Subject: Walking toy robot for next year's range

Hello,

We sell toys through high-street shops, and we need a battery toy robot for children of three and up. It should stand 18 cm tall, walk by itself, light up its eyes and make sounds. The child should be able to set the arms and head by hand, and they should stay where they are put. The head should turn at least 40 degrees each way. We expect to sell 100,000 a year.

It walks on tables and hard floors indoors, at 4 cm a second or faster on fresh batteries. It must not fall over on a level table, wherever in its step it is switched off. Please keep it under 180 mm across the arms, so that it fits our shelf box, and under 320 g with batteries.

Power is 3 V from ordinary AA cells (IEC R6, up to 14.5 mm by 50.5 mm). One set should last two hours of play. Parents change the cells, and children must not be able to get at them. A cell put in the wrong way round must do no harm.

Children will hold the legs while it walks, twist the feet, lean on the head with about 50 N and knock it off the table. None of that should break it. It has to pass ASTM F963. For us that means 67 N of pull on anything a child can grip, and no gap at the moving legs that lets in a 5 mm rod.

The cost at the factory gate should stay below 7 euros each, without packaging and tooling. How and where it is made is up to you.

Kind regards,
Product buying, toys

**Design reasoning**

**What walking and a three-year-old ask for**

At the mass limit of 320 g the robot weighs 3.1 N. Walking loads are therefore small, and the child sets the strength: 67 N on a toe or claw, 50 N on the head, and a leg held while the motor runs. The hardest demand is balance, because the toy may be switched off with one foot in the air.

**Steps with level soles**

The simplest leg hangs on one crank and slides on a post above it. With a 2.5 mm crank and the post 20 mm higher, such a leg swings 7 degrees each way. A 70 mm foot fixed to it would dip its toe by 35 × sin 7° = 4.3 mm, which uses up nearly all of the 5 mm lift.

So each leg is a parallelogram. Two links hang on two cranks 17.35 mm apart, slide on two guide posts and are pinned to the foot 64 mm below. The sole stays level. The front link is also the leg's black inner cover, and the silver shell is screwed to it.

The ankle moves 2.5 × (20 + 64) / 20 = 10.5 mm each way, so a step is 21 mm and a turn of the cranks 42 mm. The speed target needs 57 rpm.

**Standing on one foot**

The legs need the drive between them, so the body of each foot starts 14.2 mm from the middle. On one foot the robot would fall inward. Shifting the body sideways would take another mechanism. Instead, each sole has two bars that reach 12 mm past the middle.

The bars are 33 mm apart and 7 mm wide. With both feet down, the feet are 21 mm apart lengthwise, so the bars interleave with about 5 mm between them. In mid-step one set passes over the other.

The sole is 1.2 mm hard stainless spring strip. At 0.8 mm, a child leaning on the head could bend a bar for good while one foot is up. An ABS bar of that thickness would flex about 80 times as far and let the robot tip. The blank is flat and fits the other foot when turned over, so one die serves both. That suits the price.

**One motor, standing up**

Two motors would cost more, and something would still have to keep the legs half a turn apart. One size 130 motor drives both crankshafts. Laid across the body it would need 25 + 9.5 + 2 = 36.5 mm, which would double the width of the gearbox. It stands upright with its shaft down, and the gearbox's shell is 18.2 mm wide.

An 8-tooth pinion drives a crown gear of 28. Stages of 10:34, 10:33 and 10:32 follow, and the last pinion meshes with both crank gears, which keeps them in step. The ratio is 126, so 8,200 rpm becomes 65 rpm.

The motor gives 0.4 mN m × 126 × 0.6 = 30 mN m at the cranks. Lifting the robot takes 3.1 N × 2.5 mm = 7.8 mN m. With friction I estimate 20 to 30 mN m, so low friction matters. The gears are acetal, except for a nylon clutch wheel, and the steel shafts run in greased bores of the acetal case.

**A held leg and a twisted foot**

A held leg would stall the motor and load every tooth. The third gear therefore has a clutch of six greased ridges under a spring. It clicks over at 70 mN m at the cranks, over twice the walking torque and about a third of the motor's stall.

The clutch hardly feels a tilted foot, because the two cranks then work against each other through their pinion. With 67 N up on the toe, the rear crank pin takes 67 × 27 / 17.35 = 104 N. A tooth then sees at most (104 × 2.5 + 70) / 8 = 41 N. The crank gears are 5.2 mm wide for this, which gives about 41 / (5.2 × 0.5 × 0.35) = 45 MPa. Acetal yields at about 65 MPa.

The front pin takes 171 N. The middle of the leg's eye is 8.3 mm from the shaft's bearing. On a 3 mm shaft that is about 540 MPa, so the crankshafts are tempered boron steel, which yields at 640 MPa or more. The cranks are glass-filled nylon, each held by a spring pin. Whether their 3.7 mm deep sockets bear the load is still to be worked out.

**Fingers, pulls and falls**

Ribs on the cover and rear link fill the space between thigh and waist. They leave less than 4.5 mm between neighbours on either piece.

Arms and neck turn in plain plastic bearings, each with a rubber ring for friction. The shoulder peg is 14 mm across under its ring, because at 11 mm a pull on the claw would bring it to about where ABS yields. The arm's seam splits the peg lengthwise, so the halves are bonded. The arms lean out 24 degrees, which keeps the claws inside the width limit. The antenna and headset are soft TPU, so they bend in a fall. The visor is polycarbonate.

**Cells, switch and a head that turns**

Two AA cells lie across the back. Two shoulders beside each plus contact let only a cell's nub through, so a reversed cell makes no contact. The door hooks in with two tabs and is held by a captive M2 screw in a brass insert.

A slide switch in the pelvis cuts everything, and the main board has a resettable fuse. Three leads go up through the 7.5 mm neck bore to the eye board. They must not be wound up, so a lug stops the head at 45 degrees each way. The speaker sits behind holes in the back of the helmet.

**Making 100,000 a year**

Shells are moulded ABS with 1.5 mm walls, sprayed silver. Dark pieces are moulded in their own colour and skip the paint. Ankle pins, crankshafts and the clutch shaft are cold-headed, which wastes less steel and time than turning. Contacts and soles are stamped. Claws, cranks, rear links, hip caps and soles are the same on both sides. Motor, switch, speaker, LEDs, plugs, rings, axles and screws are bought.

**Building and opening it**

The drive is built up in the right gearbox half: crankshafts, clutch, motor, gears and board, then the left half and three screws. Cranks and legs follow, and the hip caps are bonded on over the last screws.

The leads of contacts and switch are soldered in the bare rear shell. The drive is laid in and plugged in. The arms, already bonded and screwed together round their claws, follow, and five screws from behind close the chest. Then the helmet closes round the neck, and the cells and their door go in last. Parents open only the battery door.

**Check against the email**

- Height 18 cm: met, 180 mm at the top of a step and 3 mm less at the bottom.
- Width under 180 mm: met, about 160 mm at any arm position.
- Mass under 320 g: to be weighed with the stiffer torso walls and reshaped bars. The pieces add up to 297 g, and leads, paint and grease make it about 300 g, before these add to it.
- Speed of 4 cm a second: 42 mm × 65 / 60 = 45.5 mm/s at rated torque. To be tested, since friction may use all of that torque.
- Standing at any point of a step: to be tested. With the centre of mass estimated 5.5 mm behind the shoulder axis, it stays 4 mm inside the line between the pads at the worst point, with the arms hanging. Arms raised forward bring it nearer, and that sum has yet to be done.
- Head turn of 40 degrees: met, 45 each way. Whether head and arms hold their position is to be tested.
- Two hours on a set: 0.45 A × 2 h = 0.9 Ah, and an alkaline AA cell gives about 1.5 Ah at that current. To be tested.
- Screwed door, reversed cells: met. The door needs a screwdriver, and a reversed cell stops 0.65 mm short of the plus contact.
- Cell size: length met, with 53.3 mm between the contacts. The depth of 14.6 mm leaves only 0.1 mm for tolerances, so the door's ribs must be lower.
- Eyes and sound: to be tested. LEDs and speaker are in the model, the board's chip isn't yet.
- 67 N pull: not met at the shoulder, elsewhere to be tested. Sideways at the claw tip it gives 67 × 79 / 241 = 22 MPa in the shoulder peg, and at the worst slant 67 × 90 / 241 = 25 MPa. ABS yields at about 43 MPa, but the 0.6 mm corners of the ring's groove can double the stress there. The peg needs rounder corners and a smaller hollow, and a new sum. The torso's side wall is weaker still. It is 1.5 mm thick and 41 mm high, and the sideways pull bends it with 5,300 N mm. Even as a strip 46 mm wide it sees about 5,300 / 41 × 15 / 17 = 114 MPa below the bearing. It must be stiffened there, clear of the battery contacts.
- 50 N on the head: to be tested, on one foot and on two. With one foot up, at most the whole 53 N lands on one sole bar, 22.7 mm from the foot. That gives 53 × 22.7 / 1.68 = 716 MPa, and hard 301 strip yields at about 960 MPa. At 0.8 mm it would be 1,600 MPa.
- 5 mm rod: met between the leg ribs, not met between the feet; the other leg gaps are to be tested. With both feet down, the sole bars leave up to 21 − 7 = 14 mm between them, which closes on a finger as the feet pass. They and the toe bars must be reshaped or guarded, and the balance and the strength of the soles worked out again.
- Held legs, twisted feet and falls: to be tested.
- Cost below 7 euros: not shown. Pieces and assembly must be costed before release. One motor, shared pieces, headed pins and unpainted dark parts serve it.

Also open: the toe bars pass each other with only about 1.7 mm to spare, before play. The play must be added up when they are reshaped.

The model that follows does not have the stiffer torso walls, the stronger shoulder pegs, the lower door ribs and the reshaped bars yet, and they hold up its release.

design.py (build123d, millimetres) builds the pieces and their assembly, and ends with product, the parts list, where each made piece names the folder of its shop programs. Its other words: bodies: what moves as one, the first standing still; joins: how the copies of a body hold; joints: a tree, each at 0 in the pose drawn; stops: copies that meet at the end of a range; loops: pins that close a linkage; couples: gears, screws, belts and cables; cables: drawn only; order: each copy with the way it comes from, and how far; show: about six seconds of the product at work; in_place: wound, tied or threaded where it sits; yearly: how many are made in a year; spec: the ratings, loads, sizes and flows of such a product; turn: leaves its place by turning; drives: what moves each axis; balances: it walks, flies, swims or balances. Part 1 of 3:

FILE: design.py
"""Walking toy robot, 18 cm, with lit eyes and sound.

One motor turns two crankshafts in the pelvis through a slip clutch. Each leg is a parallelogram that hangs
on them and slides on two guide posts, so that the sole stays level. Head and arms are set by hand.
x runs to the robot's left, y to its back, z up. Limbs are drawn for the left side.
"""

import math
from functools import cache

from build123d import *


# ---------------------------------------------------------------- mouldings and screws
WALL = 1.5
RIB = 1.1
DRAFT = 1
BORE_DRAFT = 0.7
RUN, SEATED = 0.2, 0.05  # play of a moulded running fit, and of a seat
CLOSE_RUN = 0.1  # play of the crankshafts, crank pins and ankle pins, which keep the soles level; their core pins are ground to size at the mould's trial
PRESS, ABS_PRESS = 0.02, 0.03  # grip of acetal and filled nylon, and of ABS, on a shaft; a knurl is 0.05 larger across than its shaft
SCREW_D, SCREW_HEAD_D = 2.3, 4.4
PILOT_D, CLEAR_D, BOSS_D = 1.9, 2.5, 4.6
WELL_BORE, WELL_D, SKIRT = 4.9, 7.2, 1
WAFER_D, WAFER_H = 6.5, 0.8
MARK_DEPTH = 0.45  # vents, grooves and dimples
LIP_H, LIP_PLAY = 1, 0.06  # the stepped lip in the seams of torso and helmet
GATE_DIMPLE_D, GATE_DIMPLE_DEPTH = 1.2, 0.3  # the stub of a gear's gate stays below the face
RING_CORD, RING_GROOVE, RING_GAP = 1.5, 2, 1.25  # friction O-rings, squeezed by a sixth

# ---------------------------------------------------------------- pose
CRANK_ANGLE = 85  # left crank pins, down from straight ahead
LEFT_ARM_BACK, RIGHT_ARM_BACK = 16, 4
HEAD_TURN = 6

# ---------------------------------------------------------------- gear train
MODULE, PRESSURE_ANGLE, SHIFT, BACKLASH = 0.5, 20, 0.3, 0.04
MOTOR_TEETH, CROWN_TEETH, PINION_TEETH, SECOND_TEETH, THIRD_TEETH, CRANK_TEETH = 8, 28, 10, 34, 33, 32
CROWN_RATIO = CROWN_TEETH / MOTOR_TEETH
SECOND_RATIO, THIRD_RATIO, CRANK_RATIO = (teeth / PINION_TEETH for teeth in (SECOND_TEETH, THIRD_TEETH, CRANK_TEETH))
RATIO = CROWN_RATIO * SECOND_RATIO * THIRD_RATIO * CRANK_RATIO
# the play of the bores takes up the scatter of the centres
SECOND_CENTRES, THIRD_CENTRES, CRANK_CENTRES = (MODULE * (teeth + PINION_TEETH) / 2 for teeth in (SECOND_TEETH, THIRD_TEETH, CRANK_TEETH))
CRANK_FAN = 13 * 360 / (CRANK_TEETH + PINION_TEETH)  # between the crank gears, about their pinion: at a whole number of these steps they mesh in phase
SECOND_BEARING, CROWN_BEARING = 138, 20  # directions from the third axle to the second, and from there to the crown's
WHEEL_FACE, PINION_FACE, THRUST_HUB, HUB_D, END_PLAY, WHEEL_GATE_R = 1.8, 5.4, 0.3, 4.1, 0.1, 4.5
SECOND_X, THIRD_X = 4.2, -1  # where wheel and pinion meet
CROWN_TIP_X, CROWN_ROOT_X, CROWN_BACK_X, CROWN_END_X = 1.7, 2.85, 3.95, 6.3
CROWN_INNER_R, CROWN_OUTER_R, CROWN_TIP_LAND, CROWN_ROOT_LAND, CROWN_GATE_X = 6.6, 7.6, 0.24, 1.0, 3.25
CRANK_GEAR_X, CRANK_GEAR_FACE, CRANK_GEAR_WEB, CRANK_GEAR_HUB_D, CRANK_GEAR_RIM_D = -6.7, 5.2, 1.7, 6.6, 11.8
MOTOR_PINION_LENGTH, MOTOR_HUB_D, MOTOR_HUB_LENGTH, MOTOR_GATE_R = 7.5, 5.6, 2.4, 1.95
MOTOR_D, MOTOR_FLATS, MOTOR_LENGTH, MOTOR_SHAFT, MOTOR_RISE = 20, 15, 25, 9.5, 12.4  # size 130 can motor
MOTOR_NOSE, MOTOR_TAIL, MOTOR_TAG = (6, 1.6), (10, 2), (6.3, 3.5)
MOTOR_RPM, MOTOR_TORQUE, EFFICIENCY = 8200, 0.0004, 0.6
WALK_TORQUE = round(MOTOR_TORQUE * RATIO * EFFICIENCY, 3)

# ---------------------------------------------------------------- walking gear
THROW = 2.5
CRANK_Z, FRONT_CRANK_Y = 78.5, -8  # the centre of mass lies between the two cranks
CRANK_SPACING = 2 * CRANK_CENTRES * math.sin(math.radians(CRANK_FAN / 2))
REAR_CRANK_Y = FRONT_CRANK_Y + CRANK_SPACING
GUIDE_RISE, LEG_LENGTH = 20, 64
GUIDE_Z, HIP_Z = CRANK_Z + GUIDE_RISE, CRANK_Z - THROW
ANKLE_Z = HIP_Z - LEG_LENGTH
SHAFT_D, AXLE_LENGTH, ANKLE_PIN_LENGTH = 2, 16, 16
# Two flats clock a crankshaft's gear. A spring pin (ISO 8752) clocks each crank, and keeps it on when a leg is pulled outward.
CRANKSHAFT_D, CRANKSHAFT_X, CROSS_PIN_D, CROSS_PIN_LENGTH, CROSS_PIN_X = 3, 13.3, 1, 6, 11.3
GEAR_SEAT_D, GEAR_FLATS, GEAR_COLLAR_D, GEAR_COLLAR_T = 4, 3.2, 5, 0.8
CRANK_PIN_D, CRANK_DISC_D, CRANK_HUB_D = 4.6, 10, 6.6
# The right wall alone locates a crankshaft, between the gear's collar and the crank; the left crank stands clear of the case.
BEARING_D, BEARING_X = 6, (6.4, 9.5)  # the crankshafts' bearings: the left one's inner end, and the right one's outer end
POST_D, POST_SHOULDER_D = 4.5, 6.4
PLATE = 2  # thickness of leg cover and link
COVER_X, LINK_X = 14.2, 16.6
# Weight presses a leg against its crank and against the head of its post screw. Its side play lies
# on the other faces, so that the robot stays upright on one foot.
SIDE_PLAY = 0.4
CRANK_HUB_X, CRANK_DISC_X, CRANK_FACE_X, CRANK_PIN_X = BEARING_X[1] + END_PLAY, 12.1, COVER_X - SEATED, 20.7
GUIDE_POSTS = [(FRONT_CRANK_Y, COVER_X + PLATE + SEATED), (REAR_CRANK_Y, LINK_X + PLATE + SIDE_PLAY / 2)]  # y, and the post's tip
SLOT_SPARE, COVER_ARM_WIDTH, LINK_ARM_WIDTH, LINK_WIDTH, LINK_EYE_D, COVER_EYE_D = 1, 14, 8.6, 4.4, 6.2, 8
# Ribs on cover and link carry a sideways pull on the foot. They also fill the gap between thigh and waist, less than 5 apart, so that no finger gets in.
LEG_RIB_T, LEG_RIB_X, LEG_RIB_TOP, LINK_RIB_Y = 1.5, 23, 89.8, 2.9
COVER_RIBS_Y, COVER_RIB_SLANT = [FRONT_CRANK_Y - 5.85 + 5.2 * k for k in range(4)], 5
COVER_RIB = [(0, 40), (COVER_X + 1, 40), (LEG_RIB_X, 62), (LEG_RIB_X, 91), (COVER_X + PLATE + 0.6, 102.5), (0, 102.5)]

# ---------------------------------------------------------------- slip clutch in the third gear
DOGS, DOG_R, DOG_H, DOG_LAND = 6, (1.5, 3.1), 0.4, 0.4  # greased ridges with flanks at 45 degrees
CLUTCH_D, CLUTCH_FLANGE, CLUTCH_BACK, CLUTCH_PINION_FACE = 6.8, 0.8, 2.3, 6  # heights from where wheel and pinion meet
CLUTCH_SEAT_D, CLUTCH_END_X = 1.5, -9  # the shaft's thin end, which carries the pinion
ABUTMENT_D, ABUTMENT_X, ABUTMENT_T = 3, 5.6, 0.7
CLUTCH_SPRING_D, CLUTCH_WIRE, CLUTCH_COILS, CLUTCH_FREE = 3, 0.4, 5, 5.4  # 3.3 N seated, 4.5 N on the ridges' crests
CLUTCH_FITTED = ABUTMENT_X - THIRD_X - CLUTCH_BACK
SLIP_TORQUE = 0.07  # N m at the cranks, 0.06 in fresh grease: over twice what walking asks, and a third of the motor's stall


def polar(centre, distance, degrees):
    return centre[0] + distance * math.cos(math.radians(degrees)), centre[1] + distance * math.sin(math.radians(degrees))


CRANKS = [(FRONT_CRANK_Y, CRANK_Z), (REAR_CRANK_Y, CRANK_Z)]
THIRD_AXLE = polar(CRANKS[0], CRANK_CENTRES, 90 - CRANK_FAN / 2)
SECOND_AXLE = polar(THIRD_AXLE, THIRD_CENTRES, SECOND_BEARING)
CROWN_AXLE = polar(SECOND_AXLE, SECOND_CENTRES, CROWN_BEARING)
MOTOR_Y, MOTOR_Z = CROWN_AXLE[0], CROWN_AXLE[1] + MOTOR_RISE

# ---------------------------------------------------------------- gearbox
CASE_X = MOTOR_FLATS / 2 + 0.1 + WALL
CASE_FRONT, CASE_TAIL, CASE_BOTTOM, CASE_SHOULDER_Z = -21.1, 19.7, 68, 103.5
CASE_NECK, CASE_BACK = MOTOR_Y - MOTOR_D / 2 - WALL - 0.15, MOTOR_Y + MOTOR_D / 2 + WALL + 0.15
CASE_TOP = MOTOR_Z + MOTOR_LENGTH + WALL + 0.2
CASE = [(-17.6, CASE_BOTTOM, 9), (CASE_TAIL, CASE_BOTTOM, 10.4), (CASE_TAIL, 92, 4), (CASE_BACK, 96.5, 2), (CASE_BACK, CASE_TOP, 2),
        (CASE_NECK, CASE_TOP), (CASE_NECK, CASE_SHOULDER_Z), (-14.5, CASE_SHOULDER_Z, 4), (CASE_FRONT, 93, 6), (CASE_FRONT, 84, 8)]
CASE_SCREWS = [((-16.9, 85.2), 180), ((15.3, 88.5), 0), ((-4.4, 103.9), 180)]  # place, direction of the nearest wall
POST_RIB_Y, POST_RIB_Z, POST_RIB_X = (-14.2, 13.2), 2.2, 13.2  # two ribs tie the guide posts to each other and to the rim
MOTOR_VENT = [(MOTOR_Y + y, MOTOR_Z + z, 3) for y, z in ((-7, 4), (7, 4), (7, 22), (-7, 22))]  # a window at each flat of the can
TUNNEL_R = 4.2  # the left half makes room for the screw in the crotch

# ---------------------------------------------------------------- torso; outlines give the left half as (x, z, corner radius)
TORSO_X, TORSO_TOP, WAIST_Z, BACK_Y = 29.5, 138, 88, 35
PELVIS_BACK_Y = 33
CHEST = [(TORSO_X, 97, 5), (TORSO_X, TORSO_TOP, 6)]
# the back falls away behind the neck, as rows of y and outline
BACK = [(0, CHEST), (15, [(29.25, 97.25, 4.75), (29.25, 137.75, 5.75)]), (BACK_Y, [(28.9, 97.6, 4.4), (28.9, 134.6, 3)])]
CHEST_FRONT, CHEST_FRONT_Y = [(26.2, 101.5, 6), (26.2, 137.3, 5)], -28
FACET_TOP, CREASE = (-18.5, TORSO_TOP), (-27.6, 119.5)
CHEST_SIDE = [(5, 90), (5, 145), (-15.06, 145), (*CREASE, 3), (-21.5, 90)]
CHEST_NOTCH = [(15.5, 96), (7.5, 107.2, 2)]
WAIST, WAIST_Y = [(25.3, WAIST_Z, 2.4), (25.3, 110)], -22.2
WAIST_SIDE = [(5, 80), (5, 115), (-30, 115), (-30, 99), (-10, 81)]
PELVIS = [(8.8, 65.3, 2.3), (13, 74, 2.5), (13, 100)]
PELVIS_SIDE = [(5, 60), (5, 105), (-22.5, 105), (-22.5, 80.5), (-24.8, 74.5, 1), (-19, 60)]
BELLY_FOOT, BELLY_FACE, BELLY_Y = [(12, 80, 1), (12, 99, 2), (7, 106.5, 2)], [(9.3, 81.3, 1), (10.5, 95, 2), (7, 97.5, 2)], -25.2
GRILLE, GRILLE_T, GRILLE_SINK = [(7.4, 82.5, 2.5), (9, 95.2, 2), (4, 96.2, 8)], 1.3, 0.5
GRILLE_BARS, GRILLE_TICKS, GRILLE_PITCH, GRILLE_PEGS, GRILLE_PEG_D = 4, 7, 1.8, [(-4.5, 92.5), (4.5, 92.5)], 2
COLLAR_FOOT, COLLAR_FACE, COLLAR_H = [(17, 1.2, 7), (21, 26)], [(14.2, 4, 5), (17.8, 26)], 1.9  # on the upper facet, from the crease
THROAT, THROAT_Y = [(8.6, 126, 1.2), (11.8, 142)], -17
VENTS, VENT_X, VENT_PITCH, VENT_DROP, CHEST_LEAN = 4, 9, 2.1, 8, 11.7
DIMPLE, DIMPLE_R, PELVIS_MARK, PELVIS_LEAN = (7.2, -25.1, 77.8), 2, (-22.8, 69.5), 21.8
SHOULDER_Z = 122
SHOULDER_RING, SHOULDER_CORE_D = 14, 8  # O-ring 14 x 1.5 on a hollow peg
SHOULDER_BORE = SHOULDER_RING + 2 * RING_GAP
SHOULDER_IN, SHOULDER_OUT, SHOULDER_COLLAR_D = 27.2, 32, 19.5  # the collar lies in the arm's shadow
SHOULDER_FLANGE_D, SHOULDER_FLANGE, FLANGE = 20, 2.2, 1.4
SHOULDER_RING_X = (SHOULDER_IN + SHOULDER_OUT) / 2
NECK_RING_Z = 140.2
NECK_RING, NECK_WAY_D, NECK_FLANGE_D, NECK_RANGE = 11, 7.5, 16, 45  # O-ring 11 x 1.5
NECK_BORE, NECK_FLANGE_Z, NECK_LUG = NECK_RING + 2 * RING_GAP, 142, (4, 9.6)
BAY_SCREWS, CROTCH_SCREW = [(18.5, 126), (-18.5, 126), (20.5, 113.5), (-20.5, 113.5)], (WALL + TUNNEL_R, 70.8)
TORSO_SCREWS = [*BAY_SCREWS, CROTCH_SCREW]
TORSO_JOINT_Y, TORSO_PILOTS_Y = -9, [-22.4, -22.4, -24.4, -24.4, -21.2]
LEG_SLOT_X, LEG_SLOT_Y = 23.7, (-18, 15.6)
PELVIS_FLOOR_X, FORK_X = 8, 13.6
CHEEK_Z, CRADLE_X, CRADLE_TOP, TOP_RIB_X, TOP_RIB_Z = (108, 118), (-3.7, -2.1), 73.4, (2.7, 4.2), 128

# ---------------------------------------------------------------- battery bay and electrics
CELL_D, CELL_LENGTH, CELL_PITCH = 14.3, 50.3, 15  # AA cell, IEC R6
BAY_X, BAY_Z, BAY_FLOOR = 27.2, 115, 18
BAY = [(BAY_X, BAY_Z - CELL_PITCH), (BAY_X, BAY_Z + CELL_PITCH)]
CELL_Y = BAY_FLOOR + CELL_D / 2
DOOR_Y, DOOR_LUG_X, DOOR_LUG_Y, DOOR_SCREW_Z, DOOR_TAB_X, DOOR_TAB_W = BACK_Y - WALL, 4, 31.7, 94.5, 7, 5
DOOR_LAP, DOOR_SCREW_Y, KEEPER_D, KEEPER_T = 0.9, 33.2, 4, 0.4
INSERT_D, INSERT_LENGTH, INSERT_Y = 3, 4, DOOR_LUG_Y - KEEPER_T  # brass insert M2; the door bears on it through the keeper
CONTACT_T, CONTACT_W, CONTACT_H, BRIDGE_W, TAG_W, TAG_LENGTH = 0.4, 6.2, 15.3, 4, 3.2, 5.4
TAG_HOLE, TAG_HOLE_D, TAG_EAR = (1.6 - TAG_LENGTH, 0), 1, 0.45
CONTACT_X = BAY_X - 0.15 - CONTACT_T
GUARD_GAP, GUARD_W, GUARD_PROUD, GUARD_H = 6.5, 2.2, 0.65, 10.8  # two shoulders let only a cell's nub reach a plus plate
SIGN_CELL, SIGN_NUB, SIGN, SIGN_X, SIGN_DEPTH = (26, 8), (2, 3.5), (5, 1.1), 8.5, 0.3  # the polarity signs in the bay's floor
SPRING_D, SPRING_WIRE, SPRING_COILS, SPRING_FREE, SPRING_FITTED = 5.5, 0.45, 2, 6.3, 2 * CONTACT_X - CELL_LENGTH
SWITCH, SWITCH_FLANGE, SWITCH_TAG, SWITCH_PITCH = (10.6, 5.8, 5.3), (20, 0.5), (3.6, 3), 3  # slide switch with a flange
SWITCH_Y, SWITCH_Z, SWITCH_TRAVEL, KNOB, KNOB_LENGTH = 26.2, 80, 3, 3, 9
SWITCH_SCREWS = [(-7.7, SWITCH_Z), (7.7, SWITCH_Z)]
BOARD_W, BOARD_H, BOARD_T, BOARD_Y, BOARD_Z = 24, 17.5, 1, CASE_NECK - 1.6, CASE_SHOULDER_Z + 0.4
BOARD_LIP, BOARD_RAIL = 0.8, 1.2  # it stands in two grooves on the gearbox
# sockets as pitch, width beyond the poles, thickness, depth, from mouth to pins, hole in the board; their plugs as length inside and outside
PH_SIDE, PH_PLUG = (2, 3.9, 4.8, 7.6, 6.25, 0.75), (4.8, 2)  # JST PH
PICO_SIDE, PICO_TOP, PICO_PLUG = (1.25, 3, 3.4, 5.5, 4.45, 0.5), (1.25, 3, 3.4, 4.2, 0, 0.5), (2.8, 1.5)  # Molex PicoBlade
SOCKET_WALL, SOCKET_KEY = 0.5, 1
# kind, poles, and the middle of the row of pins on its board
SUPPLY_SOCKET, MOTOR_SOCKET = (PH_SIDE, 2, (-7.7, BOARD_H - PH_SIDE[4])), (PH_SIDE, 3, (6.9, BOARD_H - PH_SIDE[4]))
HEAD_SOCKET, EYE_SOCKET, SPEAKER_SOCKET = (PICO_SIDE, 3, (-0.9, BOARD_H - PICO_SIDE[4])), (PICO_TOP, 3, (-3, 5.2)), (PICO_TOP, 2, (3.6, 5.2))
LEAD_D = 0.8
BUNDLE_PITCH, BUNDLE_Y, TIE_W, TIE_T, TIE_Z = LEAD_D + 0.1, 1.6, 2.5, 1, 143.6
TIE_POST_X, TIE_POST_Y, TIE_POST_TOP = 2 * BUNDLE_PITCH, (BUNDLE_Y + BUNDLE_PITCH / 2, 4.3), 146.6

# ---------------------------------------------------------------- head
HEAD_R, HEAD_Z, HEAD_BOTTOM, JAW_R = 18.6, 158, 138.4, 7
BAND_Z, BAND_R, BAND_W, SLEEVE_R, SLEEVE_W, SLEEVE_ARC = 159.5, 20.5, 11, 21.3, 8, 44
EAR_Z, EAR_X, EAR_D, EAR_PEG, EAR_FLANGE_D = 159, 22.3, (12.5, 9.6), 2.8, 5.8
EAR_CAP_D, EAR_CAP_T, ANTENNA_D, ANTENNA_H = 8.4, 3.6, 3, 13.5
CUP, CUP_AT, BOOM, BOOM_D, MIC_D, BOOM_DROP = (15, 10), 4.5, [(1.8, 9), (0.6, 15), (-4.2, 19.6)], 3.4, 4.4, 45
VISOR = [(6.5, 147.8, 12), (14.6, 153.6, 2), (11.2, 167.4, 0.8), (5, 166.2, 10)]
BEZEL, BEZEL_H, VISOR_LIP, VISOR_BACK_Y = 1.6, 0.7, 1.2, -7
BROW = [(11.1, 167.4), (13, 167.4), (11.4, 173.5), (9.6, 173.5)]
CHIN = [(0, [(13, 139, 3), (16, 146.6, 2)]), (-11, [(12, 139.1, 3), (14.6, 146.4, 2)]), (-20.4, [(7.3, 139.4, 2), (9, 146, 2)])]
MOUTH, MOUTH_Z = (8.5, 2.6), 142.8
EYE_X, EYE_Z, LED_D, LED_FLANGE, EYE_PLATE, EYE_LUG_R = 5.3, 159, 3, 1, 1.3, 2.4  # 3 mm LEDs
EYE_SCREWS, EYE_BOARD_Y = [(-5.4, 170.2), (5.4, 170.2)], VISOR_BACK_Y + EYE_PLATE + LED_FLANGE
EYE_SEAT_Y, EYE_BOARD_DROP, EYE_NOTCH = EYE_BOARD_Y - RIB, 6, (2.7, 169.8)  # the notch clears the crown's boss
EYE_PROP, EYE_PROP_D = (8.6, 150.4), 3
HEAD_SCREWS = [((-11.3, 145.5), -2, -11), ((11.3, 145.5), -2, -11), ((0, 172.5), SKIRT, -8)]  # place, joint, end of the pilot
SPEAKER_D, SPEAKER_Z, SPEAKER_Y, SPEAKER_RIM, SOUND_HOLE_D = 23, 157, 10, 2, 1.5
SOUND_RINGS, SPEAKER_TAG, LED_PITCH, LED_LEG, LED_HOLE_D = [(3.6, 0), (6.2, 30)], (2.5, 8.5, 3.2), 2.54, 2, 0.9

# ---------------------------------------------------------------- arm, with the shoulder axis at z = 0; its elbow is rigid
BLOCK_X = SHOULDER_OUT + 0.3
BLOCK = [(0, [(BLOCK_X, 9.5, 2), (42, 14.8, 6), (53.5, 9.5, 5), (58, -2, 12), (55, -14, 10), (47, -20, 12), (BLOCK_X, -22.5, 2)]),
         (9.5, [(32.6, 9, 2), (42, 14, 6), (53, 8.9, 5), (57.3, -2, 12), (54.4, -13.7, 10), (46.7, -19.6, 12), (32.6, -22, 2)]),
         (13, [(33.4, 6.2, 2), (42, 9.8, 4), (51.6, 5.3, 5), (55.3, -2.5, 12), (53, -13, 10), (46.2, -18.7, 12), (33.4, -21.2, 2)])]
BLOCK_GROOVES, GROOVE_X, GROOVE_LENGTH = (-0.8, -4.4), 41.2, 10
ELBOW, ARM_SPREAD, ELBOW_BEND, UPPER_ARM, FOREARM = (55.3, -32), 24, 28, 26, 25
LIMB = [(7.8, -7, 0), (10.2, -4.5, 0), (10.5, 0, 0), (10.25, 7, 2)]  # half the arm's section
ELBOW_D, ELBOW_WIDTH, ELBOW_RISE = 13.4, 28.4, 1.5
PANEL_W, PANEL_UP, PANEL_DOWN, PANEL_H = 12, 9, 10, 0.7
ARM_RIB_Z = 5.5  # two ribs lead the peg's moment into the block
ARM_SCREWS = [(44, 0), polar(ELBOW, 4.5, 90 + ARM_SPREAD)]
ARM_JOINT_Y = 1.5
CLAW_BOSS_D, CLAW_BOSS_AT, CLAW_BOSS_H, CLAW_DOME_D = 17, 22, 8.6, 9.5
CLAW_BACK, CLAW_WEB_Z, CLAW_FACE = -5.3, 1.2, 3.2
PINCER = [(3, -26, 1), (2.7, -50.3, 1.2), (6, -50.3, 1.5), (13.4, -32.5, 2), (12.3, -28, 1.5), (8, -26, 1)]
CLAW_WEB, CLAW_RIVETS = [(7.5, -45), (12.6, -32), (11.6, -28.4), (7, -26.4)], [(10, -31.3), (5.2, -44)]
PINCER_POCKET = ((5.6, -44.8), 8, 1.7, 75)  # middle, length, width, slant
TANG_W, TANG_END, TANG_PEG_D, TANG_PEG_AT = 12, 5.5, 4, 9.4
TANG_RIB_H, TANG_RIB_LEAD = 4, 1.5

# ---------------------------------------------------------------- leg, standing upright; outlines as (y, z, corner radius)
SEAM_X, KNEE_SEAM_X, THIGH_X, THIGH_TOP = COVER_X + PLATE, 12.4, 26.6, 81
THIGH_FALL, THIGH_FALL_Y = 13, 2
COVER_BOTTOM, COVER_STEP = 19.5, 56  # below the step the cover carries no load and is one wall thick
LEG_RIM = [(SEAM_X, COVER_BOTTOM), (COVER_X, 21.5), (KNEE_SEAM_X, 31), (KNEE_SEAM_X, 54), (SEAM_X, 62)]  # as (x, z)
COVER_FACE = [(COVER_X, 21.5), (KNEE_SEAM_X, 31), (KNEE_SEAM_X, 54), (COVER_X, 58)]
SHIN_TAPER = [(KNEE_SEAM_X, -1), (COVER_X, 11)]  # as (x, y); behind the knee the inner side falls away
LEG = [(-17, 84), (-18, 69, 3), (-14.8, 56, 12), (-16.5, 34, 12), (-15, 24, 12), (-15, 7, 4.8), (-3.2, 7, 4.8), (-3.2, 17.5, 1),
       (13.6, 17.5, 2), (14, 42, 20), (13.7, 57, 20), (15.8, 72, 20), (15.8, 84)]
THIGH_BEAD, THIGH_BEAD_D = (-16.6, THIGH_TOP - 0.5), 2.4  # the rolled edge of the thigh's front
KNEE, KNEE_D, KNEE_X = (-11.3, 44.5), 20, 21.3
KNEE_LEDGE, KNEE_LEDGE_D = (-12.4, 43), 12
KNEE_DISC, KNEE_DISC_D, KNEE_DISC_X = (-3.2, 41.5), 22, 38
KNEE_ROLL, KNEE_ROLL_D, KNEE_ROLL_X = (-9.6, 46.5), 10.4, 36.5
CALF, CALF_X = [(-15, 42, 4), (-13.8, 25, 4), (-5, 20.5, 4), (7.8, 25, 4), (8.6, 42, 4)], 32
HIP, HIP_D, HIP_X = (-5, 77.5), 14.6, 33.8
HIP_WINDOW_D = WAFER_D + 0.4  # under the hip cap, for the crank pin's screw
STRUT_X, STRUT_D, STRUT_RIB_D, STRUT_RIB_T, STRUT_Z, STRUT_RIBS, STRUT_PITCH = 31.8, 6, 7.8, 2, 51.5, 5, 2.8
STRUT_CUFF, STRUT_CUFF_Z = 8.6, 65.5
LEG_SCREWS = [((-10.3, 67.5), COVER_X, 17.8), ((-7.5, 40), KNEE_SEAM_X, 25)]  # place, mouth of the well, tip of the boss
ANKLE_X = 28

# ---------------------------------------------------------------- foot; outlines as (x, y, corner radius)
FOOT_IN, FOOT_OUT, TOE_Y, HEEL_Y, FOOT_BOTTOM, RIM_TOP, INSTEP_TOP, FOOT_TOP = 14.2, 48, -35, 35, 0.6, 6, 9, 16.5
FOOT = [(5, TOE_Y), (FOOT_OUT, TOE_Y, 7), (FOOT_OUT, HEEL_Y, 9), (5, HEEL_Y)]
INSTEP = [(5, -30), (42.5, -30, 4.5), (42.5, 30, 6), (5, 30)]
# the slope up to the ankle, as rows of z, front, back, outer side and corner radius
SLOPE = [(INSTEP_TOP - 0.5, -27.8, 25.5, 39.8, 4), (13, -26.2, 19.5, 36.6, 5), (15.4, -24.2, 13.5, 33.8, 5), (FOOT_TOP, -21, 8, 31, 4)]
ANKLE_ROLL, HEEL_ROLL = (-21, 30, 22), (21.5, 39, 13.5)  # y, outer end, top
ROLL_W, ANKLE_WELL, ANKLE_PIN_X = 8.6, (-16.3, 14.9), 14.4
TOE_BAR_X, TOE_BAR_W, TOE_BAR_H = -2.5, 4.6, 3.2
PAD_D, PAD_H, SOLE_T = 6, 1, 1.2
BAR_X, BAR_W, BARS_Y = -12, 7, (-3.5, 29.5)
SOLE_RIBS_Y = (-22, 0, 22)
SOLE_SCREWS, PADS = [(35, -21), (30, 21.5)], [(21, -26.5), (39, 28.5), *((BAR_X + BAR_W / 2, y) for y in BARS_Y)]


# ================================================================ shapes that many pieces use
def level(axis, at=0):
    """The sketch plane across an axis. Its coordinates are (y, z), (x, z) or (x, y)."""
    return {"x": Plane.YZ.offset(at), "y": Plane.XZ.offset(-at), "z": Plane.XY.offset(at)}[axis]


def lean(depth, slope=BORE_DRAFT):
    """How far a drafted wall leans over its depth."""
    return abs(depth) * math.tan(math.radians(slope))


def both(half):
    """A whole outline from its half."""
    return [*half, *((-u, *rest) for u, *rest in reversed(half))]


def rect(u0, u1, v0, v1, radius=0):
    return [(u0, v0, radius), (u1, v0, radius), (u1, v1, radius), (u0, v1, radius)]


def outline(corners, inset=0):
    """A sketch through corners (u, v) or (u, v, radius), moved inward by inset."""
    points = [Vector(*corner[:2]) for corner in corners]
    way = math.copysign(1, sum(p.cross(q).Z for p, q in zip(points, points[1:] + points[:1])))
    moved, radii = [], []
    for before, here, after, corner in zip(points[-1:] + points, points, points[1:] + points[:1], corners):
        a, b = (Vector(0, 0, way).cross(side.normalized()) for side in (here - before, after - here))
        moved.append(here + (a + b) * (inset / (1 + a.dot(b))))
        radius = corner[2] if len(corner) > 2 else 0
        radii.append(radius and max(radius - inset * math.copysign(1, a.cross(b).Z * way), 0.5))
    with BuildSketch() as sketch:
        with BuildLine():
            FilletPolyline(*(moved if way > 0 else moved[::-1]), radius=radii if way > 0 else radii[::-1], close=True)
        make_face()
    return sketch.sketch


def slot(centre, length, width, angle=0):
    with BuildSketch() as sketch:
        with Locations(centre):
            SlotOverall(length, width, rotation=angle)
    return sketch.sketch


def pad(axis, shape, start, end, inset=0, edge=0, slope=DRAFT):
    """Corners or a sketch, raised along an axis from start to end with draft and a rounded top edge. With inset: the room inside it."""
    with BuildPart() as part:
        extrude(outline(shape, inset) if isinstance(shape, list) else shape, amount=abs(end - start) - inset, dir=(0, 0, 1))
        if slope:
            draft(part.faces().sort_by(Axis.Z)[1:-1], Plane.XY, slope)
        if edge - inset > 0.25:
            fillet(part.faces().sort_by(Axis.Z)[-1].edges(), edge - inset)
        if (end > start) == (axis == "y"):
            mirror(about=Plane.XY, mode=Mode.REPLACE)
    return level(axis, start) * part.part


def peg(axis, centre, diameter, start, end, inset=0, edge=0, slope=0):
    """A round pad."""
    radius, top = diameter / 2 - inset, end - math.copysign(inset, end - start)
    narrow = radius - lean(top - start, slope)
    return turned(axis, centre, [(0, start), (radius, start), (narrow, top, max(edge - inset, 0)), (0, top)])


def bore(axis, centre, diameter, mouth, end, lead=0.25):
    """A straight hole with a lead-in chamfer."""
    radius, throat = diameter / 2, mouth + math.copysign(lead, end - mouth)
    return turned(axis, centre, [(0, mouth), (radius + lead, mouth), (radius, throat), (radius, end), (0, end)])


def prism(axis, corners, start=-100, end=100, inset=0):
    """An outline run straight through."""
    return pad(axis, outline(corners, inset), start, end, slope=0)


def taper(axis, sections, inset=0):
    """A ruled body through sections (place along the axis, corners). With inset: the room inside it, open at the first section."""
    way = math.copysign(1, sections[-1][0] - sections[0][0])
    with BuildPart() as part:
        step = way * inset / (len(sections) - 1)
        loft([level(axis, at - k * step) * outline(corners, inset) for k, (at, corners) in enumerate(sections)], ruled=True)
    return part.part


def turned(axis, centre, corners):
    """A body of revolution from corners (radius, place along the axis)."""
    with BuildPart() as part:
        revolve(Plane.XZ * outline([(r, -h if axis == "y" else h, *rest) for r, h, *rest in corners]), Axis.Z)
    return level(axis).location * Pos(*centre) * part.part


def within(solid, *others):
    """What a solid has in common with others."""
    with BuildPart() as part:
        add(solid)
        for other in others:
            add(other, mode=Mode.INTERSECT)
    return part.part


def side_of(axis, at, way):
    """All that lies on one side of a level."""
    return prism(axis, rect(-200, 200, -200, 200), at, at + 200 * way)


def boss(axis, centre, tip, root):
    """A screw boss that widens from its tip to its root."""
    return turned(axis, centre, [(0, tip), (BOSS_D / 2, tip), (BOSS_D / 2 + lean(root - tip), root), (0, root)])


def pilot(axis, centre, tip, end):
    """The cored hole of a tapping screw, with its lead-in."""
    way, narrow = math.copysign(1, end - tip), PILOT_D / 2 - lean(end - tip)
    return turned(axis, centre, [(0, tip), (SCREW_D / 2, tip), (PILOT_D / 2, tip + 0.4 * way), (narrow, end), (0, end)])


def well(axis, centre, joint, mouth):
    """The tube that meets a boss at joint; its skirt centres the boss."""
    tip = joint - math.copysign(SKIRT, mouth - joint)
    return turned(axis, centre, [(0, tip), (WELL_D / 2, tip), (WELL_D / 2 + lean(mouth - tip), mouth), (0, mouth)])


def well_bore(axis, centre, joint, mouth):
    """Skirt, screw hole and the room for the screw's head."""
    way = math.copysign(1, mouth - joint)
    skirt, wide = BOSS_D / 2 + 0.06, WELL_BORE / 2 + lean(mouth - joint)
    tip, seat = joint - way * SKIRT, joint + way * WALL
    return turned(axis, centre, [(0, tip), (skirt + 0.2, tip), (skirt, tip + way * 0.3), (skirt, joint), (CLEAR_D / 2, joint),
                                 (CLEAR_D / 2, seat), (WELL_BORE / 2, seat), (wide, mouth), (0, mouth)])


def gate_dimple(radius, face, way=1):
    """A pin gate lies in it, on +x of a face that looks along z."""
    return peg("z", (radius, 0), GATE_DIMPLE_D, face, face - way * GATE_DIMPLE_DEPTH)


def gate_notch(radius, low, high):
    """An edge gate lies in it, on +x of a rim round z."""
    return prism("z", rect(radius - GATE_DIMPLE_DEPTH, radius + 1, -GATE_DIMPLE_D / 2, GATE_DIMPLE_D / 2), low, high)


def seam_step(inner, room, gaps, play=0):
    """The inner half of a wall, carried back over the seam at y = 0: the front shell's lip or, with play, the rear shell's rebate."""
    with BuildPart() as part:
        with BuildSketch(Plane.XZ):
            add(seam_face(inner))
            if play:
                offset(amount=play)
            else:
                add(seam_face(room), mode=Mode.SUBTRACT)
            for corners in gaps:
                add(outline(corners, 4 * play), mode=Mode.SUBTRACT)
        extrude(amount=-LIP_H - 2 * play)
    return part.part


def seam_face(body):
    """A rear body's face on the seam, as a sketch in (x, z)."""
    return Plane.XZ.to_local_coords(body.faces().filter_by(Plane.XZ).sort_by(Axis.Y)[0])


def mirrored(piece):
    with BuildPart() as part:
        mirror(piece, about=Plane.YZ)
    return part.part


def pair(feature):
    """A feature of the left side, and its twin on the right."""
    return [feature, mirrored(feature)]


# ================================================================ torso
FACET_LEAN = math.degrees(math.atan2(FACET_TOP[0] - CREASE[0], FACET_TOP[1] - CREASE[1]))
FACET = Pos(0, *CREASE) * Rot(-FACET_LEAN, 0, 0)
CELLS_Z = (BAY_Z - CELL_PITCH / 2, BAY_Z + CELL_PITCH / 2)
PLUS_ENDS = list(zip((-1, 1), CELLS_Z))  # the side of each cell's nub


@cache
def torso_front_body(inset=0):
    """Chest with its collar and throat, waist, belly and pelvis."""
    with BuildPart() as part:
        add(taper("y", [(0, both(CHEST)), (CHEST_FRONT_Y - inset, both(CHEST_FRONT))], inset))
        add(prism("x", CHEST_SIDE, inset=inset), mode=Mode.INTERSECT)
        if not inset:
            front = [edge for face in part.faces() if face.normal_at().Y < -0.7 for edge in face.edges()]
            fillet([edge for edge in front if front.count(edge) == 1], 2.2)
        collar = FACET * taper("y", [(inset + 1.4, both(COLLAR_FOOT)), (inset + 0.2, both(COLLAR_FOOT)), (inset - COLLAR_H, both(COLLAR_FACE))])
        add(within(collar, pad("y", both(CHEST), 0, -40, inset + 0.35)))
        add(pad("y", outline(both(THROAT), -inset - 1), -35, THROAT_Y + inset, slope=3), mode=Mode.SUBTRACT)
        add(pad("y", outline(both(CHEST_NOTCH), -inset - 0.3), -30, WAIST_Y + inset, slope=3), mode=Mode.SUBTRACT)
        add(within(pad("y", both(WAIST), 0, WAIST_Y, inset, edge=0.8), prism("x", WAIST_SIDE, inset=inset)))
        add(within(pad("y", both(PELVIS), 0, -30, inset), prism("x", PELVIS_SIDE, inset=inset)))
        add(taper("y", [(WAIST_Y + 0.3 + inset, both(BELLY_FOOT)), (BELLY_Y, both(BELLY_FACE))], inset))
    return part.part


@cache
def torso_rear_body(inset=0):
    """The back, with the battery bay and the seat of the door's lug sunk in."""
    with BuildPart() as part:
        add([taper("y", [(y, both(half)) for y, half in BACK], inset), pad("y", both(WAIST), 0, BACK_Y, inset)])
        if not inset:
            fillet(part.faces().sort_by(Axis.Y)[-1].edges(), 0.8)
        add(pad("y", both(PELVIS), 0, PELVIS_BACK_Y, inset, edge=0.8))
        add(pad("y", outline(both(BAY), -inset * 1.2), BACK_Y, BAY_FLOOR - inset, slope=BORE_DRAFT), mode=Mode.SUBTRACT)
        add(pad("y", outline(rect(-DOOR_LUG_X, DOOR_LUG_X, WAIST_Z - 4, BAY_Z), -inset - RUN), BACK_Y, DOOR_LUG_Y - inset), mode=Mode.SUBTRACT)
    return part.part


def neck_post():
    """The hollow post that the helmet turns on: thrust face, groove for the friction ring, flange."""
    shank, low, high = (NECK_BORE - RUN) / 2, NECK_RING_Z - RING_GROOVE / 2, NECK_RING_Z + RING_GROOVE / 2
    seat, flange = HEAD_BOTTOM + 0.25, NECK_FLANGE_D / 2
    top = NECK_FLANGE_Z + FLANGE
    thrust = [(0, TORSO_TOP - 1), (flange, TORSO_TOP - 1), (flange, seat - 0.05), (shank, seat)]
    groove = [(shank, low), (NECK_RING / 2, low), (NECK_RING / 2, high), (shank, high)]
    head = [(shank, NECK_FLANGE_Z), (flange, NECK_FLANGE_Z + 0.05), (flange, top - 0.2), (0, top + 0.2)]
    return turned("z", (0, 0), thrust + groove + head)


def torso_openings(way):
    """The neck's bore, the shoulder bearings, and the open sides of the pelvis with the slots for the legs."""
    return [peg("z", (0, 0), NECK_WAY_D, TORSO_TOP - 3, NECK_FLANGE_Z + 3),
            *pair(peg("x", (0, SHOULDER_Z), SHOULDER_BORE, SHOULDER_IN - 2, SHOULDER_OUT + 2)),
            # the chest's side slopes in toward the front, and makes room for the peg's flange
            *pair(peg("x", (0, SHOULDER_Z), SHOULDER_FLANGE_D + 3 * RUN, SHOULDER_IN - 1, SHOULDER_IN)),
            *pair(pad("y", rect(PELVIS_FLOOR_X, LEG_SLOT_X, 60, WAIST_Z + 4), 0, LEG_SLOT_Y[way > 0]))]


def door_windows(low):
    """The door's tabs hook into these."""
    half = DOOR_TAB_W / 2 + 2 * RUN
    return pair(pad("y", rect(DOOR_TAB_X - half, DOOR_TAB_X + half, low, BAY[1][1] + 2.9), BAY_FLOOR - WALL - 0.5, DOOR_Y + RUN, slope=BORE_DRAFT))


def torso_lip(play=0):
    """It runs over the shoulders, down the sides and under the crotch."""
    shoulder, neck = SHOULDER_FLANGE_D / 2 + 1.5, NECK_FLANGE_D / 2 + 1
    gaps = [rect(-neck, neck, SHOULDER_Z, 150), rect(-40, 40, SHOULDER_Z - shoulder, SHOULDER_Z + shoulder),
            rect(-40, 40, CASE_BOTTOM, WAIST_Z + 4.5), *(rect(side * (PELVIS_FLOOR_X - 1.5), side * 40, 60, WAIST_Z) for side in (1, -1))]
    return seam_step(torso_rear_body(WALL / 2), torso_rear_body(WALL), gaps, play)


def torso_half(body, way, seat_root):
    """What both halves share: the shell, shoulder bearings, neck post, open pelvis sides, leg slots and the rib that cradles the gearbox."""
    half, radius, seat = side_of("y", 0, way), SHOULDER_COLLAR_D / 2, SHOULDER_FLANGE_D / 2 + 0.6
    collar = [(0, TORSO_X - 1.4), (radius, TORSO_X - 1.4), (radius, SHOULDER_OUT - 0.1, 0.5), (0, SHOULDER_OUT + 0.2)]
    with BuildPart() as part:
        add(body())
        add(body(WALL), mode=Mode.SUBTRACT)
        add([within(neck_post(), half), *pair(within(turned("x", (0, SHOULDER_Z), collar), half)),
             *pair(pad("y", rect(SHOULDER_IN, TORSO_X - 1.2, SHOULDER_Z - seat, SHOULDER_Z + seat), seat_root, 0, slope=BORE_DRAFT))])
        add(torso_openings(way), mode=Mode.SUBTRACT)
        with BuildPart():
            add(pad("y", rect(*CRADLE_X, CASE_BOTTOM - 3, CRADLE_TOP), way * PELVIS_BACK_Y, 0, slope=0.5))
            add(body(WALL / 2), mode=Mode.INTERSECT)
            add(prism("x", CASE, inset=-SEATED), mode=Mode.SUBTRACT)
    return part.part


def crotch_tie(width, root, tip):
    """It ties the lowest screw's boss or well to the floor."""
    x, z = CROTCH_SCREW
    return pad("y", rect(x - width / 2, x + width / 2, PELVIS[0][1], z), root, tip, slope=0.5)


def make_torso_front():
    inner, chest = torso_front_body(WALL / 2), Pos(0, *CREASE) * Rot(CHEST_LEAN, 0, 0)
    fork = WAIST_Z + 1.3
    with BuildPart() as part:
        add([torso_half(torso_front_body, -1, -8), torso_lip()])
        # a fork embraces the gearbox, and two ribs under the neck hook over its top; screw bosses, the lowest tied to the floor
        with BuildPart():
            add(pad("y", rect(-FORK_X, FORK_X, fork, fork + WALL + 0.1), CHEST_FRONT_Y, 0, slope=BORE_DRAFT))
            add(pad("y", rect(-CASE_X - 0.25, CASE_X + 0.25, fork - 2, fork + 4), 0, CASE_FRONT - SEATED, slope=BORE_DRAFT), mode=Mode.SUBTRACT)
            for low, tip in ((CASE_TOP - 0.1, MOTOR_Y - 6.3), (TOP_RIB_Z, CASE_NECK - SEATED)):
                add(pair(pad("y", rect(*TOP_RIB_X, low, TORSO_TOP), THROAT_Y, tip, slope=BORE_DRAFT)))
            add([*(boss("y", at, TORSO_JOINT_Y, CHEST_FRONT_Y) for at in TORSO_SCREWS), crotch_tie(WALL, CHEST_FRONT_Y, TORSO_JOINT_Y - SKIRT - 0.3)])
            add(inner, mode=Mode.INTERSECT)
        add([pilot("y", at, TORSO_JOINT_Y, end) for at, end in zip(TORSO_SCREWS, TORSO_PILOTS_Y)], mode=Mode.SUBTRACT)
        # seat of the belly grille
        add([pad("y", outline(both(GRILLE), -0.1), BELLY_Y - 1, BELLY_Y + GRILLE_SINK, slope=0),
             *(peg("y", at, GRILLE_PEG_D + 0.1, BELLY_Y, BELLY_Y + 2) for at in GRILLE_PEGS)], mode=Mode.SUBTRACT)
        # slanted vents and a slot in the chest, dimples and a slot in the pelvis
        vents = [slot((side * (VENT_X + k * VENT_PITCH), -VENT_DROP), 2.6, 1, 90 - side * 20) for side in (1, -1) for k in range(VENTS)]
        add([*(chest * pad("y", mark, -1, MARK_DEPTH, slope=0) for mark in (*vents, slot((0, 0.7 - VENT_DROP), 8.5, 1.8))),
             Pos(0, *PELVIS_MARK) * Rot(PELVIS_LEAN, 0, 0) * pad("y", slot((0, 0), 9, 1.8), -1, MARK_DEPTH, slope=0)], mode=Mode.SUBTRACT)
        with Locations(DIMPLE, (-DIMPLE[0], *DIMPLE[1:])):
            Sphere(DIMPLE_R, mode=Mode.SUBTRACT)
    return part.part


def polarity_sign(side, z):
    """A cell with its nub toward a side, and its plus and minus."""
    with BuildSketch() as sign:
        with Locations((0, z)):
            Rectangle(*SIGN_CELL)
        with Locations((side * (SIGN_CELL[0] + SIGN_NUB[0]) / 2, z)):
            Rectangle(*SIGN_NUB)
        for x, angle in ((side * SIGN_X, 0), (side * SIGN_X, 90), (-side * SIGN_X, 0)):
            add(slot((x, z), *SIGN, angle), mode=Mode.SUBTRACT)
    return pad("y", sign.sketch, BAY_FLOOR, BAY_FLOOR - SIGN_DEPTH, slope=0)


def make_torso_rear():
    """With the battery bay and the seats of gearbox, switch and door."""
    under_floor, tag, knob = BAY_FLOOR - WALL, (TAG_W + RUN) / 2, KNOB / 2 + 2 * RUN
    reach, inner = knob + SWITCH_TRAVEL / 2, torso_rear_body(WALL / 2)
    with BuildPart() as part:
        add(torso_half(torso_rear_body, 1, BAY_FLOOR - 1))
        add(torso_lip(LIP_PLAY), mode=Mode.SUBTRACT)
        # the neck's stop lug and tie post, screw wells, the switch's bosses, the rib between the cells and the boss of the door's insert
        lug = rect(-NECK_LUG[0] / 2, NECK_LUG[0] / 2, NECK_FLANGE_D / 2 - 1, NECK_LUG[1])
        add([pad("z", lug, NECK_FLANGE_Z + 0.1, NECK_FLANGE_Z + FLANGE - 0.2, slope=0),
             prism("z", rect(-TIE_POST_X, TIE_POST_X, *TIE_POST_Y, 0.4), NECK_FLANGE_Z + 0.2, TIE_POST_TOP),
             *(well("y", at, TORSO_JOINT_Y, BAY_FLOOR - 0.5) for at in BAY_SCREWS),
             well("y", CROTCH_SCREW, TORSO_JOINT_Y, PELVIS_BACK_Y - 1), within(crotch_tie(BOSS_D, PELVIS_BACK_Y, LIP_H + 0.5), inner),
             *(boss("y", at, SWITCH_Y, PELVIS_BACK_Y - 1) for at in SWITCH_SCREWS),
             pad("y", slot((0, BAY_Z), 20, WALL), BAY_FLOOR - 0.5, BAY_FLOOR + 4),
             pad("y", both([(3.3, DOOR_SCREW_Z - 3.3, 3), (3.3, BAY[0][1] - 1)]), DOOR_LUG_Y - 1, INSERT_Y - INSERT_LENGTH - 1)])
        # cheeks that seat the motor end of the gearbox
        add([*pair(pad("y", rect(CASE_X - 2, CASE_X + RIB - 0.3, *CHEEK_Z), under_floor + 0.5, CASE_BACK + 0.05, slope=0)),
             *pair(pad("y", rect(CASE_X + 0.05, CASE_X + 0.1 + RIB, *CHEEK_Z), under_floor + 0.5, CASE_BACK - 2.5))])
        # a reversed cell stops on the shoulders beside a plus plate
        for side, z in PLUS_ENDS:
            spans = [(z + way * GUARD_GAP / 2, z + way * (GUARD_GAP / 2 + GUARD_W)) for way in (1, -1)]
            guards = [rect(side * (CONTACT_X - GUARD_PROUD), side * (BAY_X + 0.5), *span) for span in spans]
            add([pad("y", guard, BAY_FLOOR - 0.5, BAY_FLOOR + GUARD_H, slope=0.5) for guard in guards])
            add(polarity_sign(side, z), mode=Mode.SUBTRACT)
        # the screws' holes, the insert's seat and the slot of the switch
        add([*(well_bore("y", at, TORSO_JOINT_Y, BAY_FLOOR + 1) for at in BAY_SCREWS), well_bore("y", CROTCH_SCREW, TORSO_JOINT_Y, PELVIS_BACK_Y + 1),
             *(pilot("y", at, SWITCH_Y, PELVIS_BACK_Y - 0.9) for at in SWITCH_SCREWS),
             peg("y", (0, DOOR_SCREW_Z), KEEPER_D + 2 * RUN, DOOR_LUG_Y + 1, INSERT_Y),
             peg("y", (0, DOOR_SCREW_Z), INSERT_D, INSERT_Y, INSERT_Y - INSERT_LENGTH - 2),
             prism("y", rect(-reach, reach, SWITCH_Z - knob, SWITCH_Z + knob, 0.5), PELVIS_BACK_Y - 2, PELVIS_BACK_Y + 1)], mode=Mode.SUBTRACT)
        # slots for the contacts' tags, windows for the door's tabs, and the door's rebate
        slits = [prism("y", rect(CONTACT_X - RUN, CONTACT_X + CONTACT_T, z - tag, z + tag), under_floor - 0.1, BAY_FLOOR + 0.1) for z in CELLS_Z]
        add([*pair(slits[0]), *pair(slits[1]),
             *door_windows(BAY[1][1] - 0.5),
             prism("y", rect(-BAY_X, BAY_X, BAY[0][1] - DOOR_LAP, BAY[1][1] + DOOR_LAP), DOOR_Y, BACK_Y + 1)], mode=Mode.SUBTRACT)
    return part.part


def make_belly_grille():
    back, face = BELLY_Y + GRILLE_SINK, BELLY_Y + GRILLE_SINK - GRILLE_T
    with BuildPart() as part:
        add(pad("y", both(GRILLE), back, face, edge=0.4))
        add(pad("y", outline(both(GRILLE), 1.6), face - 1, face + 0.3, slope=0), mode=Mode.SUBTRACT)
        lowest = GRILLE[0][1] + 2.6
        bars = [slot((0, lowest + k * GRILLE_PITCH), 10.6 + 0.4 * k, 1) for k in range(GRILLE_BARS)]
        ticks = [slot(((k - GRILLE_TICKS // 2) * GRILLE_PITCH, lowest + GRILLE_BARS * GRILLE_PITCH + 0.3), 2.4, 1, 90) for k in range(GRILLE_TICKS)]
        add([pad("y", bar, face + 0.5, face - 0.15, edge=0.3, slope=0) for bar in (*bars, *ticks)])
        add([peg("y", at, GRILLE_PEG_D, back, back + 1.5, edge=0.3) for at in GRILLE_PEGS])
    return part.part

def make_battery_door():
    """Two tabs hook under the back; one captive screw holds the lug."""
    low, high = BAY[0][1] - DOOR_LAP + RUN, BAY[1][1] + DOOR_LAP - RUN
    with BuildPart() as part:
        add(pad("y", rect(RUN - BAY_X, BAY_X - RUN, low, high, 1), DOOR_Y, BACK_Y, edge=0.3))
        lug = rect(-DOOR_LUG_X, DOOR_LUG_X, DOOR_SCREW_Z - 4.5, low + 0.8, 1)
        add([pad("y", lug, DOOR_Y, BACK_Y), pad("y", lug, DOOR_Y, DOOR_LUG_Y)])
        add(pair(pad("y", rect(DOOR_TAB_X - DOOR_TAB_W / 2, DOOR_TAB_X + DOOR_TAB_W / 2, high - 3, high + 2, 0.8), DOOR_Y, DOOR_Y - 1.2)))
        add([pad("y", rect(-20, 20, z - RIB / 2, z + RIB / 2), DOOR_Y, CELL_Y + CELL_D / 2 + 0.3) for z in CELLS_Z])
        add(peg("y", (0, DOOR_SCREW_Z), 4.6, BACK_Y + 1, DOOR_SCREW_Y), mode=Mode.SUBTRACT)
        add(peg("y", (0, DOOR_SCREW_Z), 2.2, BACK_Y, DOOR_LUG_Y - 1), mode=Mode.SUBTRACT)
    return part.part


def contact_outline(plates, length, ear):
    """x runs from the bay's floor to the door, where a bridge joins two plates. Behind the floor, staking throws an ear out of each edge of a tag."""
    half, behind, side = TAG_W / 2, -WALL, CONTACT_W / 2
    stake = [(behind, half), (behind, half + ear), (behind - 1.2, half - ear), (behind - 1.2, half)] if ear else []
    foot = [(0, side, 0.4), (0, half), *stake, (-length, half, 0.6)]
    foot += [(x, -y, *rest) for x, y, *rest in reversed(foot)]
    first, *second = ([(x, at + y, *rest) for x, y, *rest in foot] for at in plates)
    bridge = [(CONTACT_H - BRIDGE_W, plates[0] - side, 0.4), (CONTACT_H - BRIDGE_W, plates[1] + side, 0.4), *second[0]] if second else []
    return [(CONTACT_H, plates[-1] - side, 1.5), (CONTACT_H, plates[0] + side, 1.5), *first, *bridge]


END_CONTACT = ([0], TAG_LENGTH)
BRIDGE_CONTACT = ([CELL_PITCH / 2, -CELL_PITCH / 2], WALL + 2.3)


def make_end_contact(ear=TAG_EAR):
    with BuildPart() as part:
        extrude(outline(contact_outline(*END_CONTACT, ear)), amount=CONTACT_T)
        add(peg("z", TAG_HOLE, TAG_HOLE_D, -1, 1), mode=Mode.SUBTRACT)
    return part.part


def make_bridge_contact(ear=TAG_EAR):
    with BuildPart() as part:
        extrude(outline(contact_outline(*BRIDGE_CONTACT, ear)), amount=CONTACT_T)
    return part.part


def coil_spring(diameter, wire, fitted):
    """The room that its coils take."""
    with BuildPart() as part:
        with BuildSketch():
            Circle(diameter / 2)
            Circle(diameter / 2 - wire, mode=Mode.SUBTRACT)
        extrude(amount=fitted)
    return part.part


def make_cell_spring():
    return coil_spring(SPRING_D, SPRING_WIRE, SPRING_FITTED)


def poles(kind, count, at=(0, 0)):
    return [(at[0] + (k - (count - 1) / 2) * kind[0], at[1]) for k in range(count)]


def socket_holes(*sockets):
    return [(hole, kind[5]) for kind, count, at in sockets for hole in poles(kind, count, at)]


def circuit_board(corners, holes):
    with BuildPart() as part:
        with BuildSketch():
            add(outline(corners))
            for at, diameter in holes:
                with Locations(at):
                    Circle(diameter / 2, mode=Mode.SUBTRACT)
        extrude(amount=BOARD_T)
    return part.part


BOARD_OUTLINE = rect(-BOARD_W / 2, BOARD_W / 2, 0, BOARD_H)


def make_board():
    """x across, y up from its lower edge, parts on top."""
    return circuit_board(BOARD_OUTLINE, socket_holes(SUPPLY_SOCKET, HEAD_SOCKET, MOTOR_SOCKET))


# ================================================================ gearbox and gears
def case_body(side, inset=0):
    with BuildPart() as part:
        add(pad("x", CASE, 0, side * CASE_X, inset, edge=1.2))
        if side > 0:
            x, z = CROTCH_SCREW
            tunnel = [(x - TUNNEL_R, 60), (20, 60), (20, z + TUNNEL_R + 0.2), (x - TUNNEL_R, z + TUNNEL_R, TUNNEL_R)]
            add(prism("y", tunnel, inset=-1.1 * inset), mode=Mode.SUBTRACT)
    return part.part


def board_frame(side, short=0):
    """The block that holds one edge of the board."""
    corners = rect(BOARD_Y - BOARD_T - BOARD_RAIL - 0.3, CASE_NECK + WALL - 0.3, GUIDE_Z + POST_RIB_Z, BOARD_Z + BOARD_H + BOARD_RAIL + 0.3)
    return pad("x", corners, 0, side * (BOARD_W / 2 + 0.1 + BOARD_RAIL - short), slope=BORE_DRAFT)


def motor_window(side):
    """The motor's tail and tags stand in it."""
    return pad("x", rect(MOTOR_Y - 6, MOTOR_Y + 6, CASE_TOP - 3, CASE_TOP + 1), 0, side * (CASE_X - WALL))


def case_half(side, hub_ends):
    """Shell, the board's groove, axle and crankshaft bearings, motor seat and the legs' guide posts."""
    wall, outside = side * (CASE_X - WALL), side * CASE_X
    with BuildPart() as part:
        add([case_body(side), board_frame(side)])
        add(case_body(side, WALL), mode=Mode.SUBTRACT)
        bay = rect(BOARD_Y - 5, CASE_NECK - 0.2, BOARD_Z - 0.25, BOARD_Z + BOARD_H + 5)
        groove = rect(BOARD_Y - BOARD_T - 0.16, BOARD_Y + 0.16, BOARD_Z - 0.16, BOARD_Z + BOARD_H + 0.2)
        add([pad("x", bay, 0, side * (BOARD_W / 2 - BOARD_LIP), slope=0.5), pad("x", groove, 0, side * (BOARD_W / 2 + 0.1), slope=0.5)], mode=Mode.SUBTRACT)
        # the crown's and the second axle stand still in blind holes; the clutch shaft turns, its thin end in the right wall
        blind = (SHAFT_D + SEATED, side * (AXLE_LENGTH / 2 + END_PLAY))
        clutch = (SHAFT_D + CLOSE_RUN, blind[1]) if side > 0 else (CLUTCH_SEAT_D + CLOSE_RUN, outside)
        for at, end, (diameter, floor) in zip((CROWN_AXLE, SECOND_AXLE, THIRD_AXLE), hub_ends, (blind, blind, clutch)):
            seat = end + side * END_PLAY
            add(peg("x", at, HUB_D + 2 * lean(wall - seat), wall, seat, slope=BORE_DRAFT))
            add(bore("x", at, diameter, seat, floor, 0.15), mode=Mode.SUBTRACT)
        for at in CRANKS:
            if side > 0:
                add(peg("x", at, BEARING_D, wall, BEARING_X[0], slope=DRAFT))
                add(bore("x", at, CRANKSHAFT_D + CLOSE_RUN, BEARING_X[0], outside, 0.2), mode=Mode.SUBTRACT)
            else:
                add(peg("x", at, BEARING_D, outside, -BEARING_X[1]))
                add(bore("x", at, CRANKSHAFT_D + CLOSE_RUN, wall, -BEARING_X[1], 0.2), mode=Mode.SUBTRACT)
        add(pad("x", rect(MOTOR_Y - 4.5, CASE_BACK - 0.7, MOTOR_Z - WALL, MOTOR_Z), wall, 0, slope=BORE_DRAFT))
        add(peg("z", (0, MOTOR_Y), MOTOR_NOSE[0] + 0.1, MOTOR_Z - 2, MOTOR_Z + 1), mode=Mode.SUBTRACT)
        add([motor_window(side), pad("x", MOTOR_VENT, wall, outside, slope=0)], mode=Mode.SUBTRACT)
        for z in (GUIDE_Z - POST_RIB_Z, GUIDE_Z + POST_RIB_Z):
            add(pad("x", rect(*POST_RIB_Y, z - WALL / 2, z + WALL / 2), outside - side * 0.5, side * POST_RIB_X))
        for y, reach in GUIDE_POSTS:
            shoulder, tip = side * (reach - PLATE - SIDE_PLAY), side * reach
            add(peg("x", (y, GUIDE_Z), POST_SHOULDER_D, outside, shoulder, slope=DRAFT))
            add(peg("x", (y, GUIDE_Z), POST_D, shoulder, tip, edge=0.3))
            add(pilot("x", (y, GUIDE_Z), tip, side * (CASE_X + 0.3)), mode=Mode.SUBTRACT)
    return part.part


def make_gearbox_left():
    with BuildPart() as part:
        add(case_half(1, [CROWN_END_X, SECOND_X + WHEEL_FACE + THRUST_HUB, ABUTMENT_X + ABUTMENT_T]))
        add([well("x", at, CASE_X - WALL, CASE_X - 1) for at, _ in CASE_SCREWS])
        add([well_bore("x", at, CASE_X - WALL, CASE_X + 0.1) for at, _ in CASE_SCREWS], mode=Mode.SUBTRACT)
    return part.part
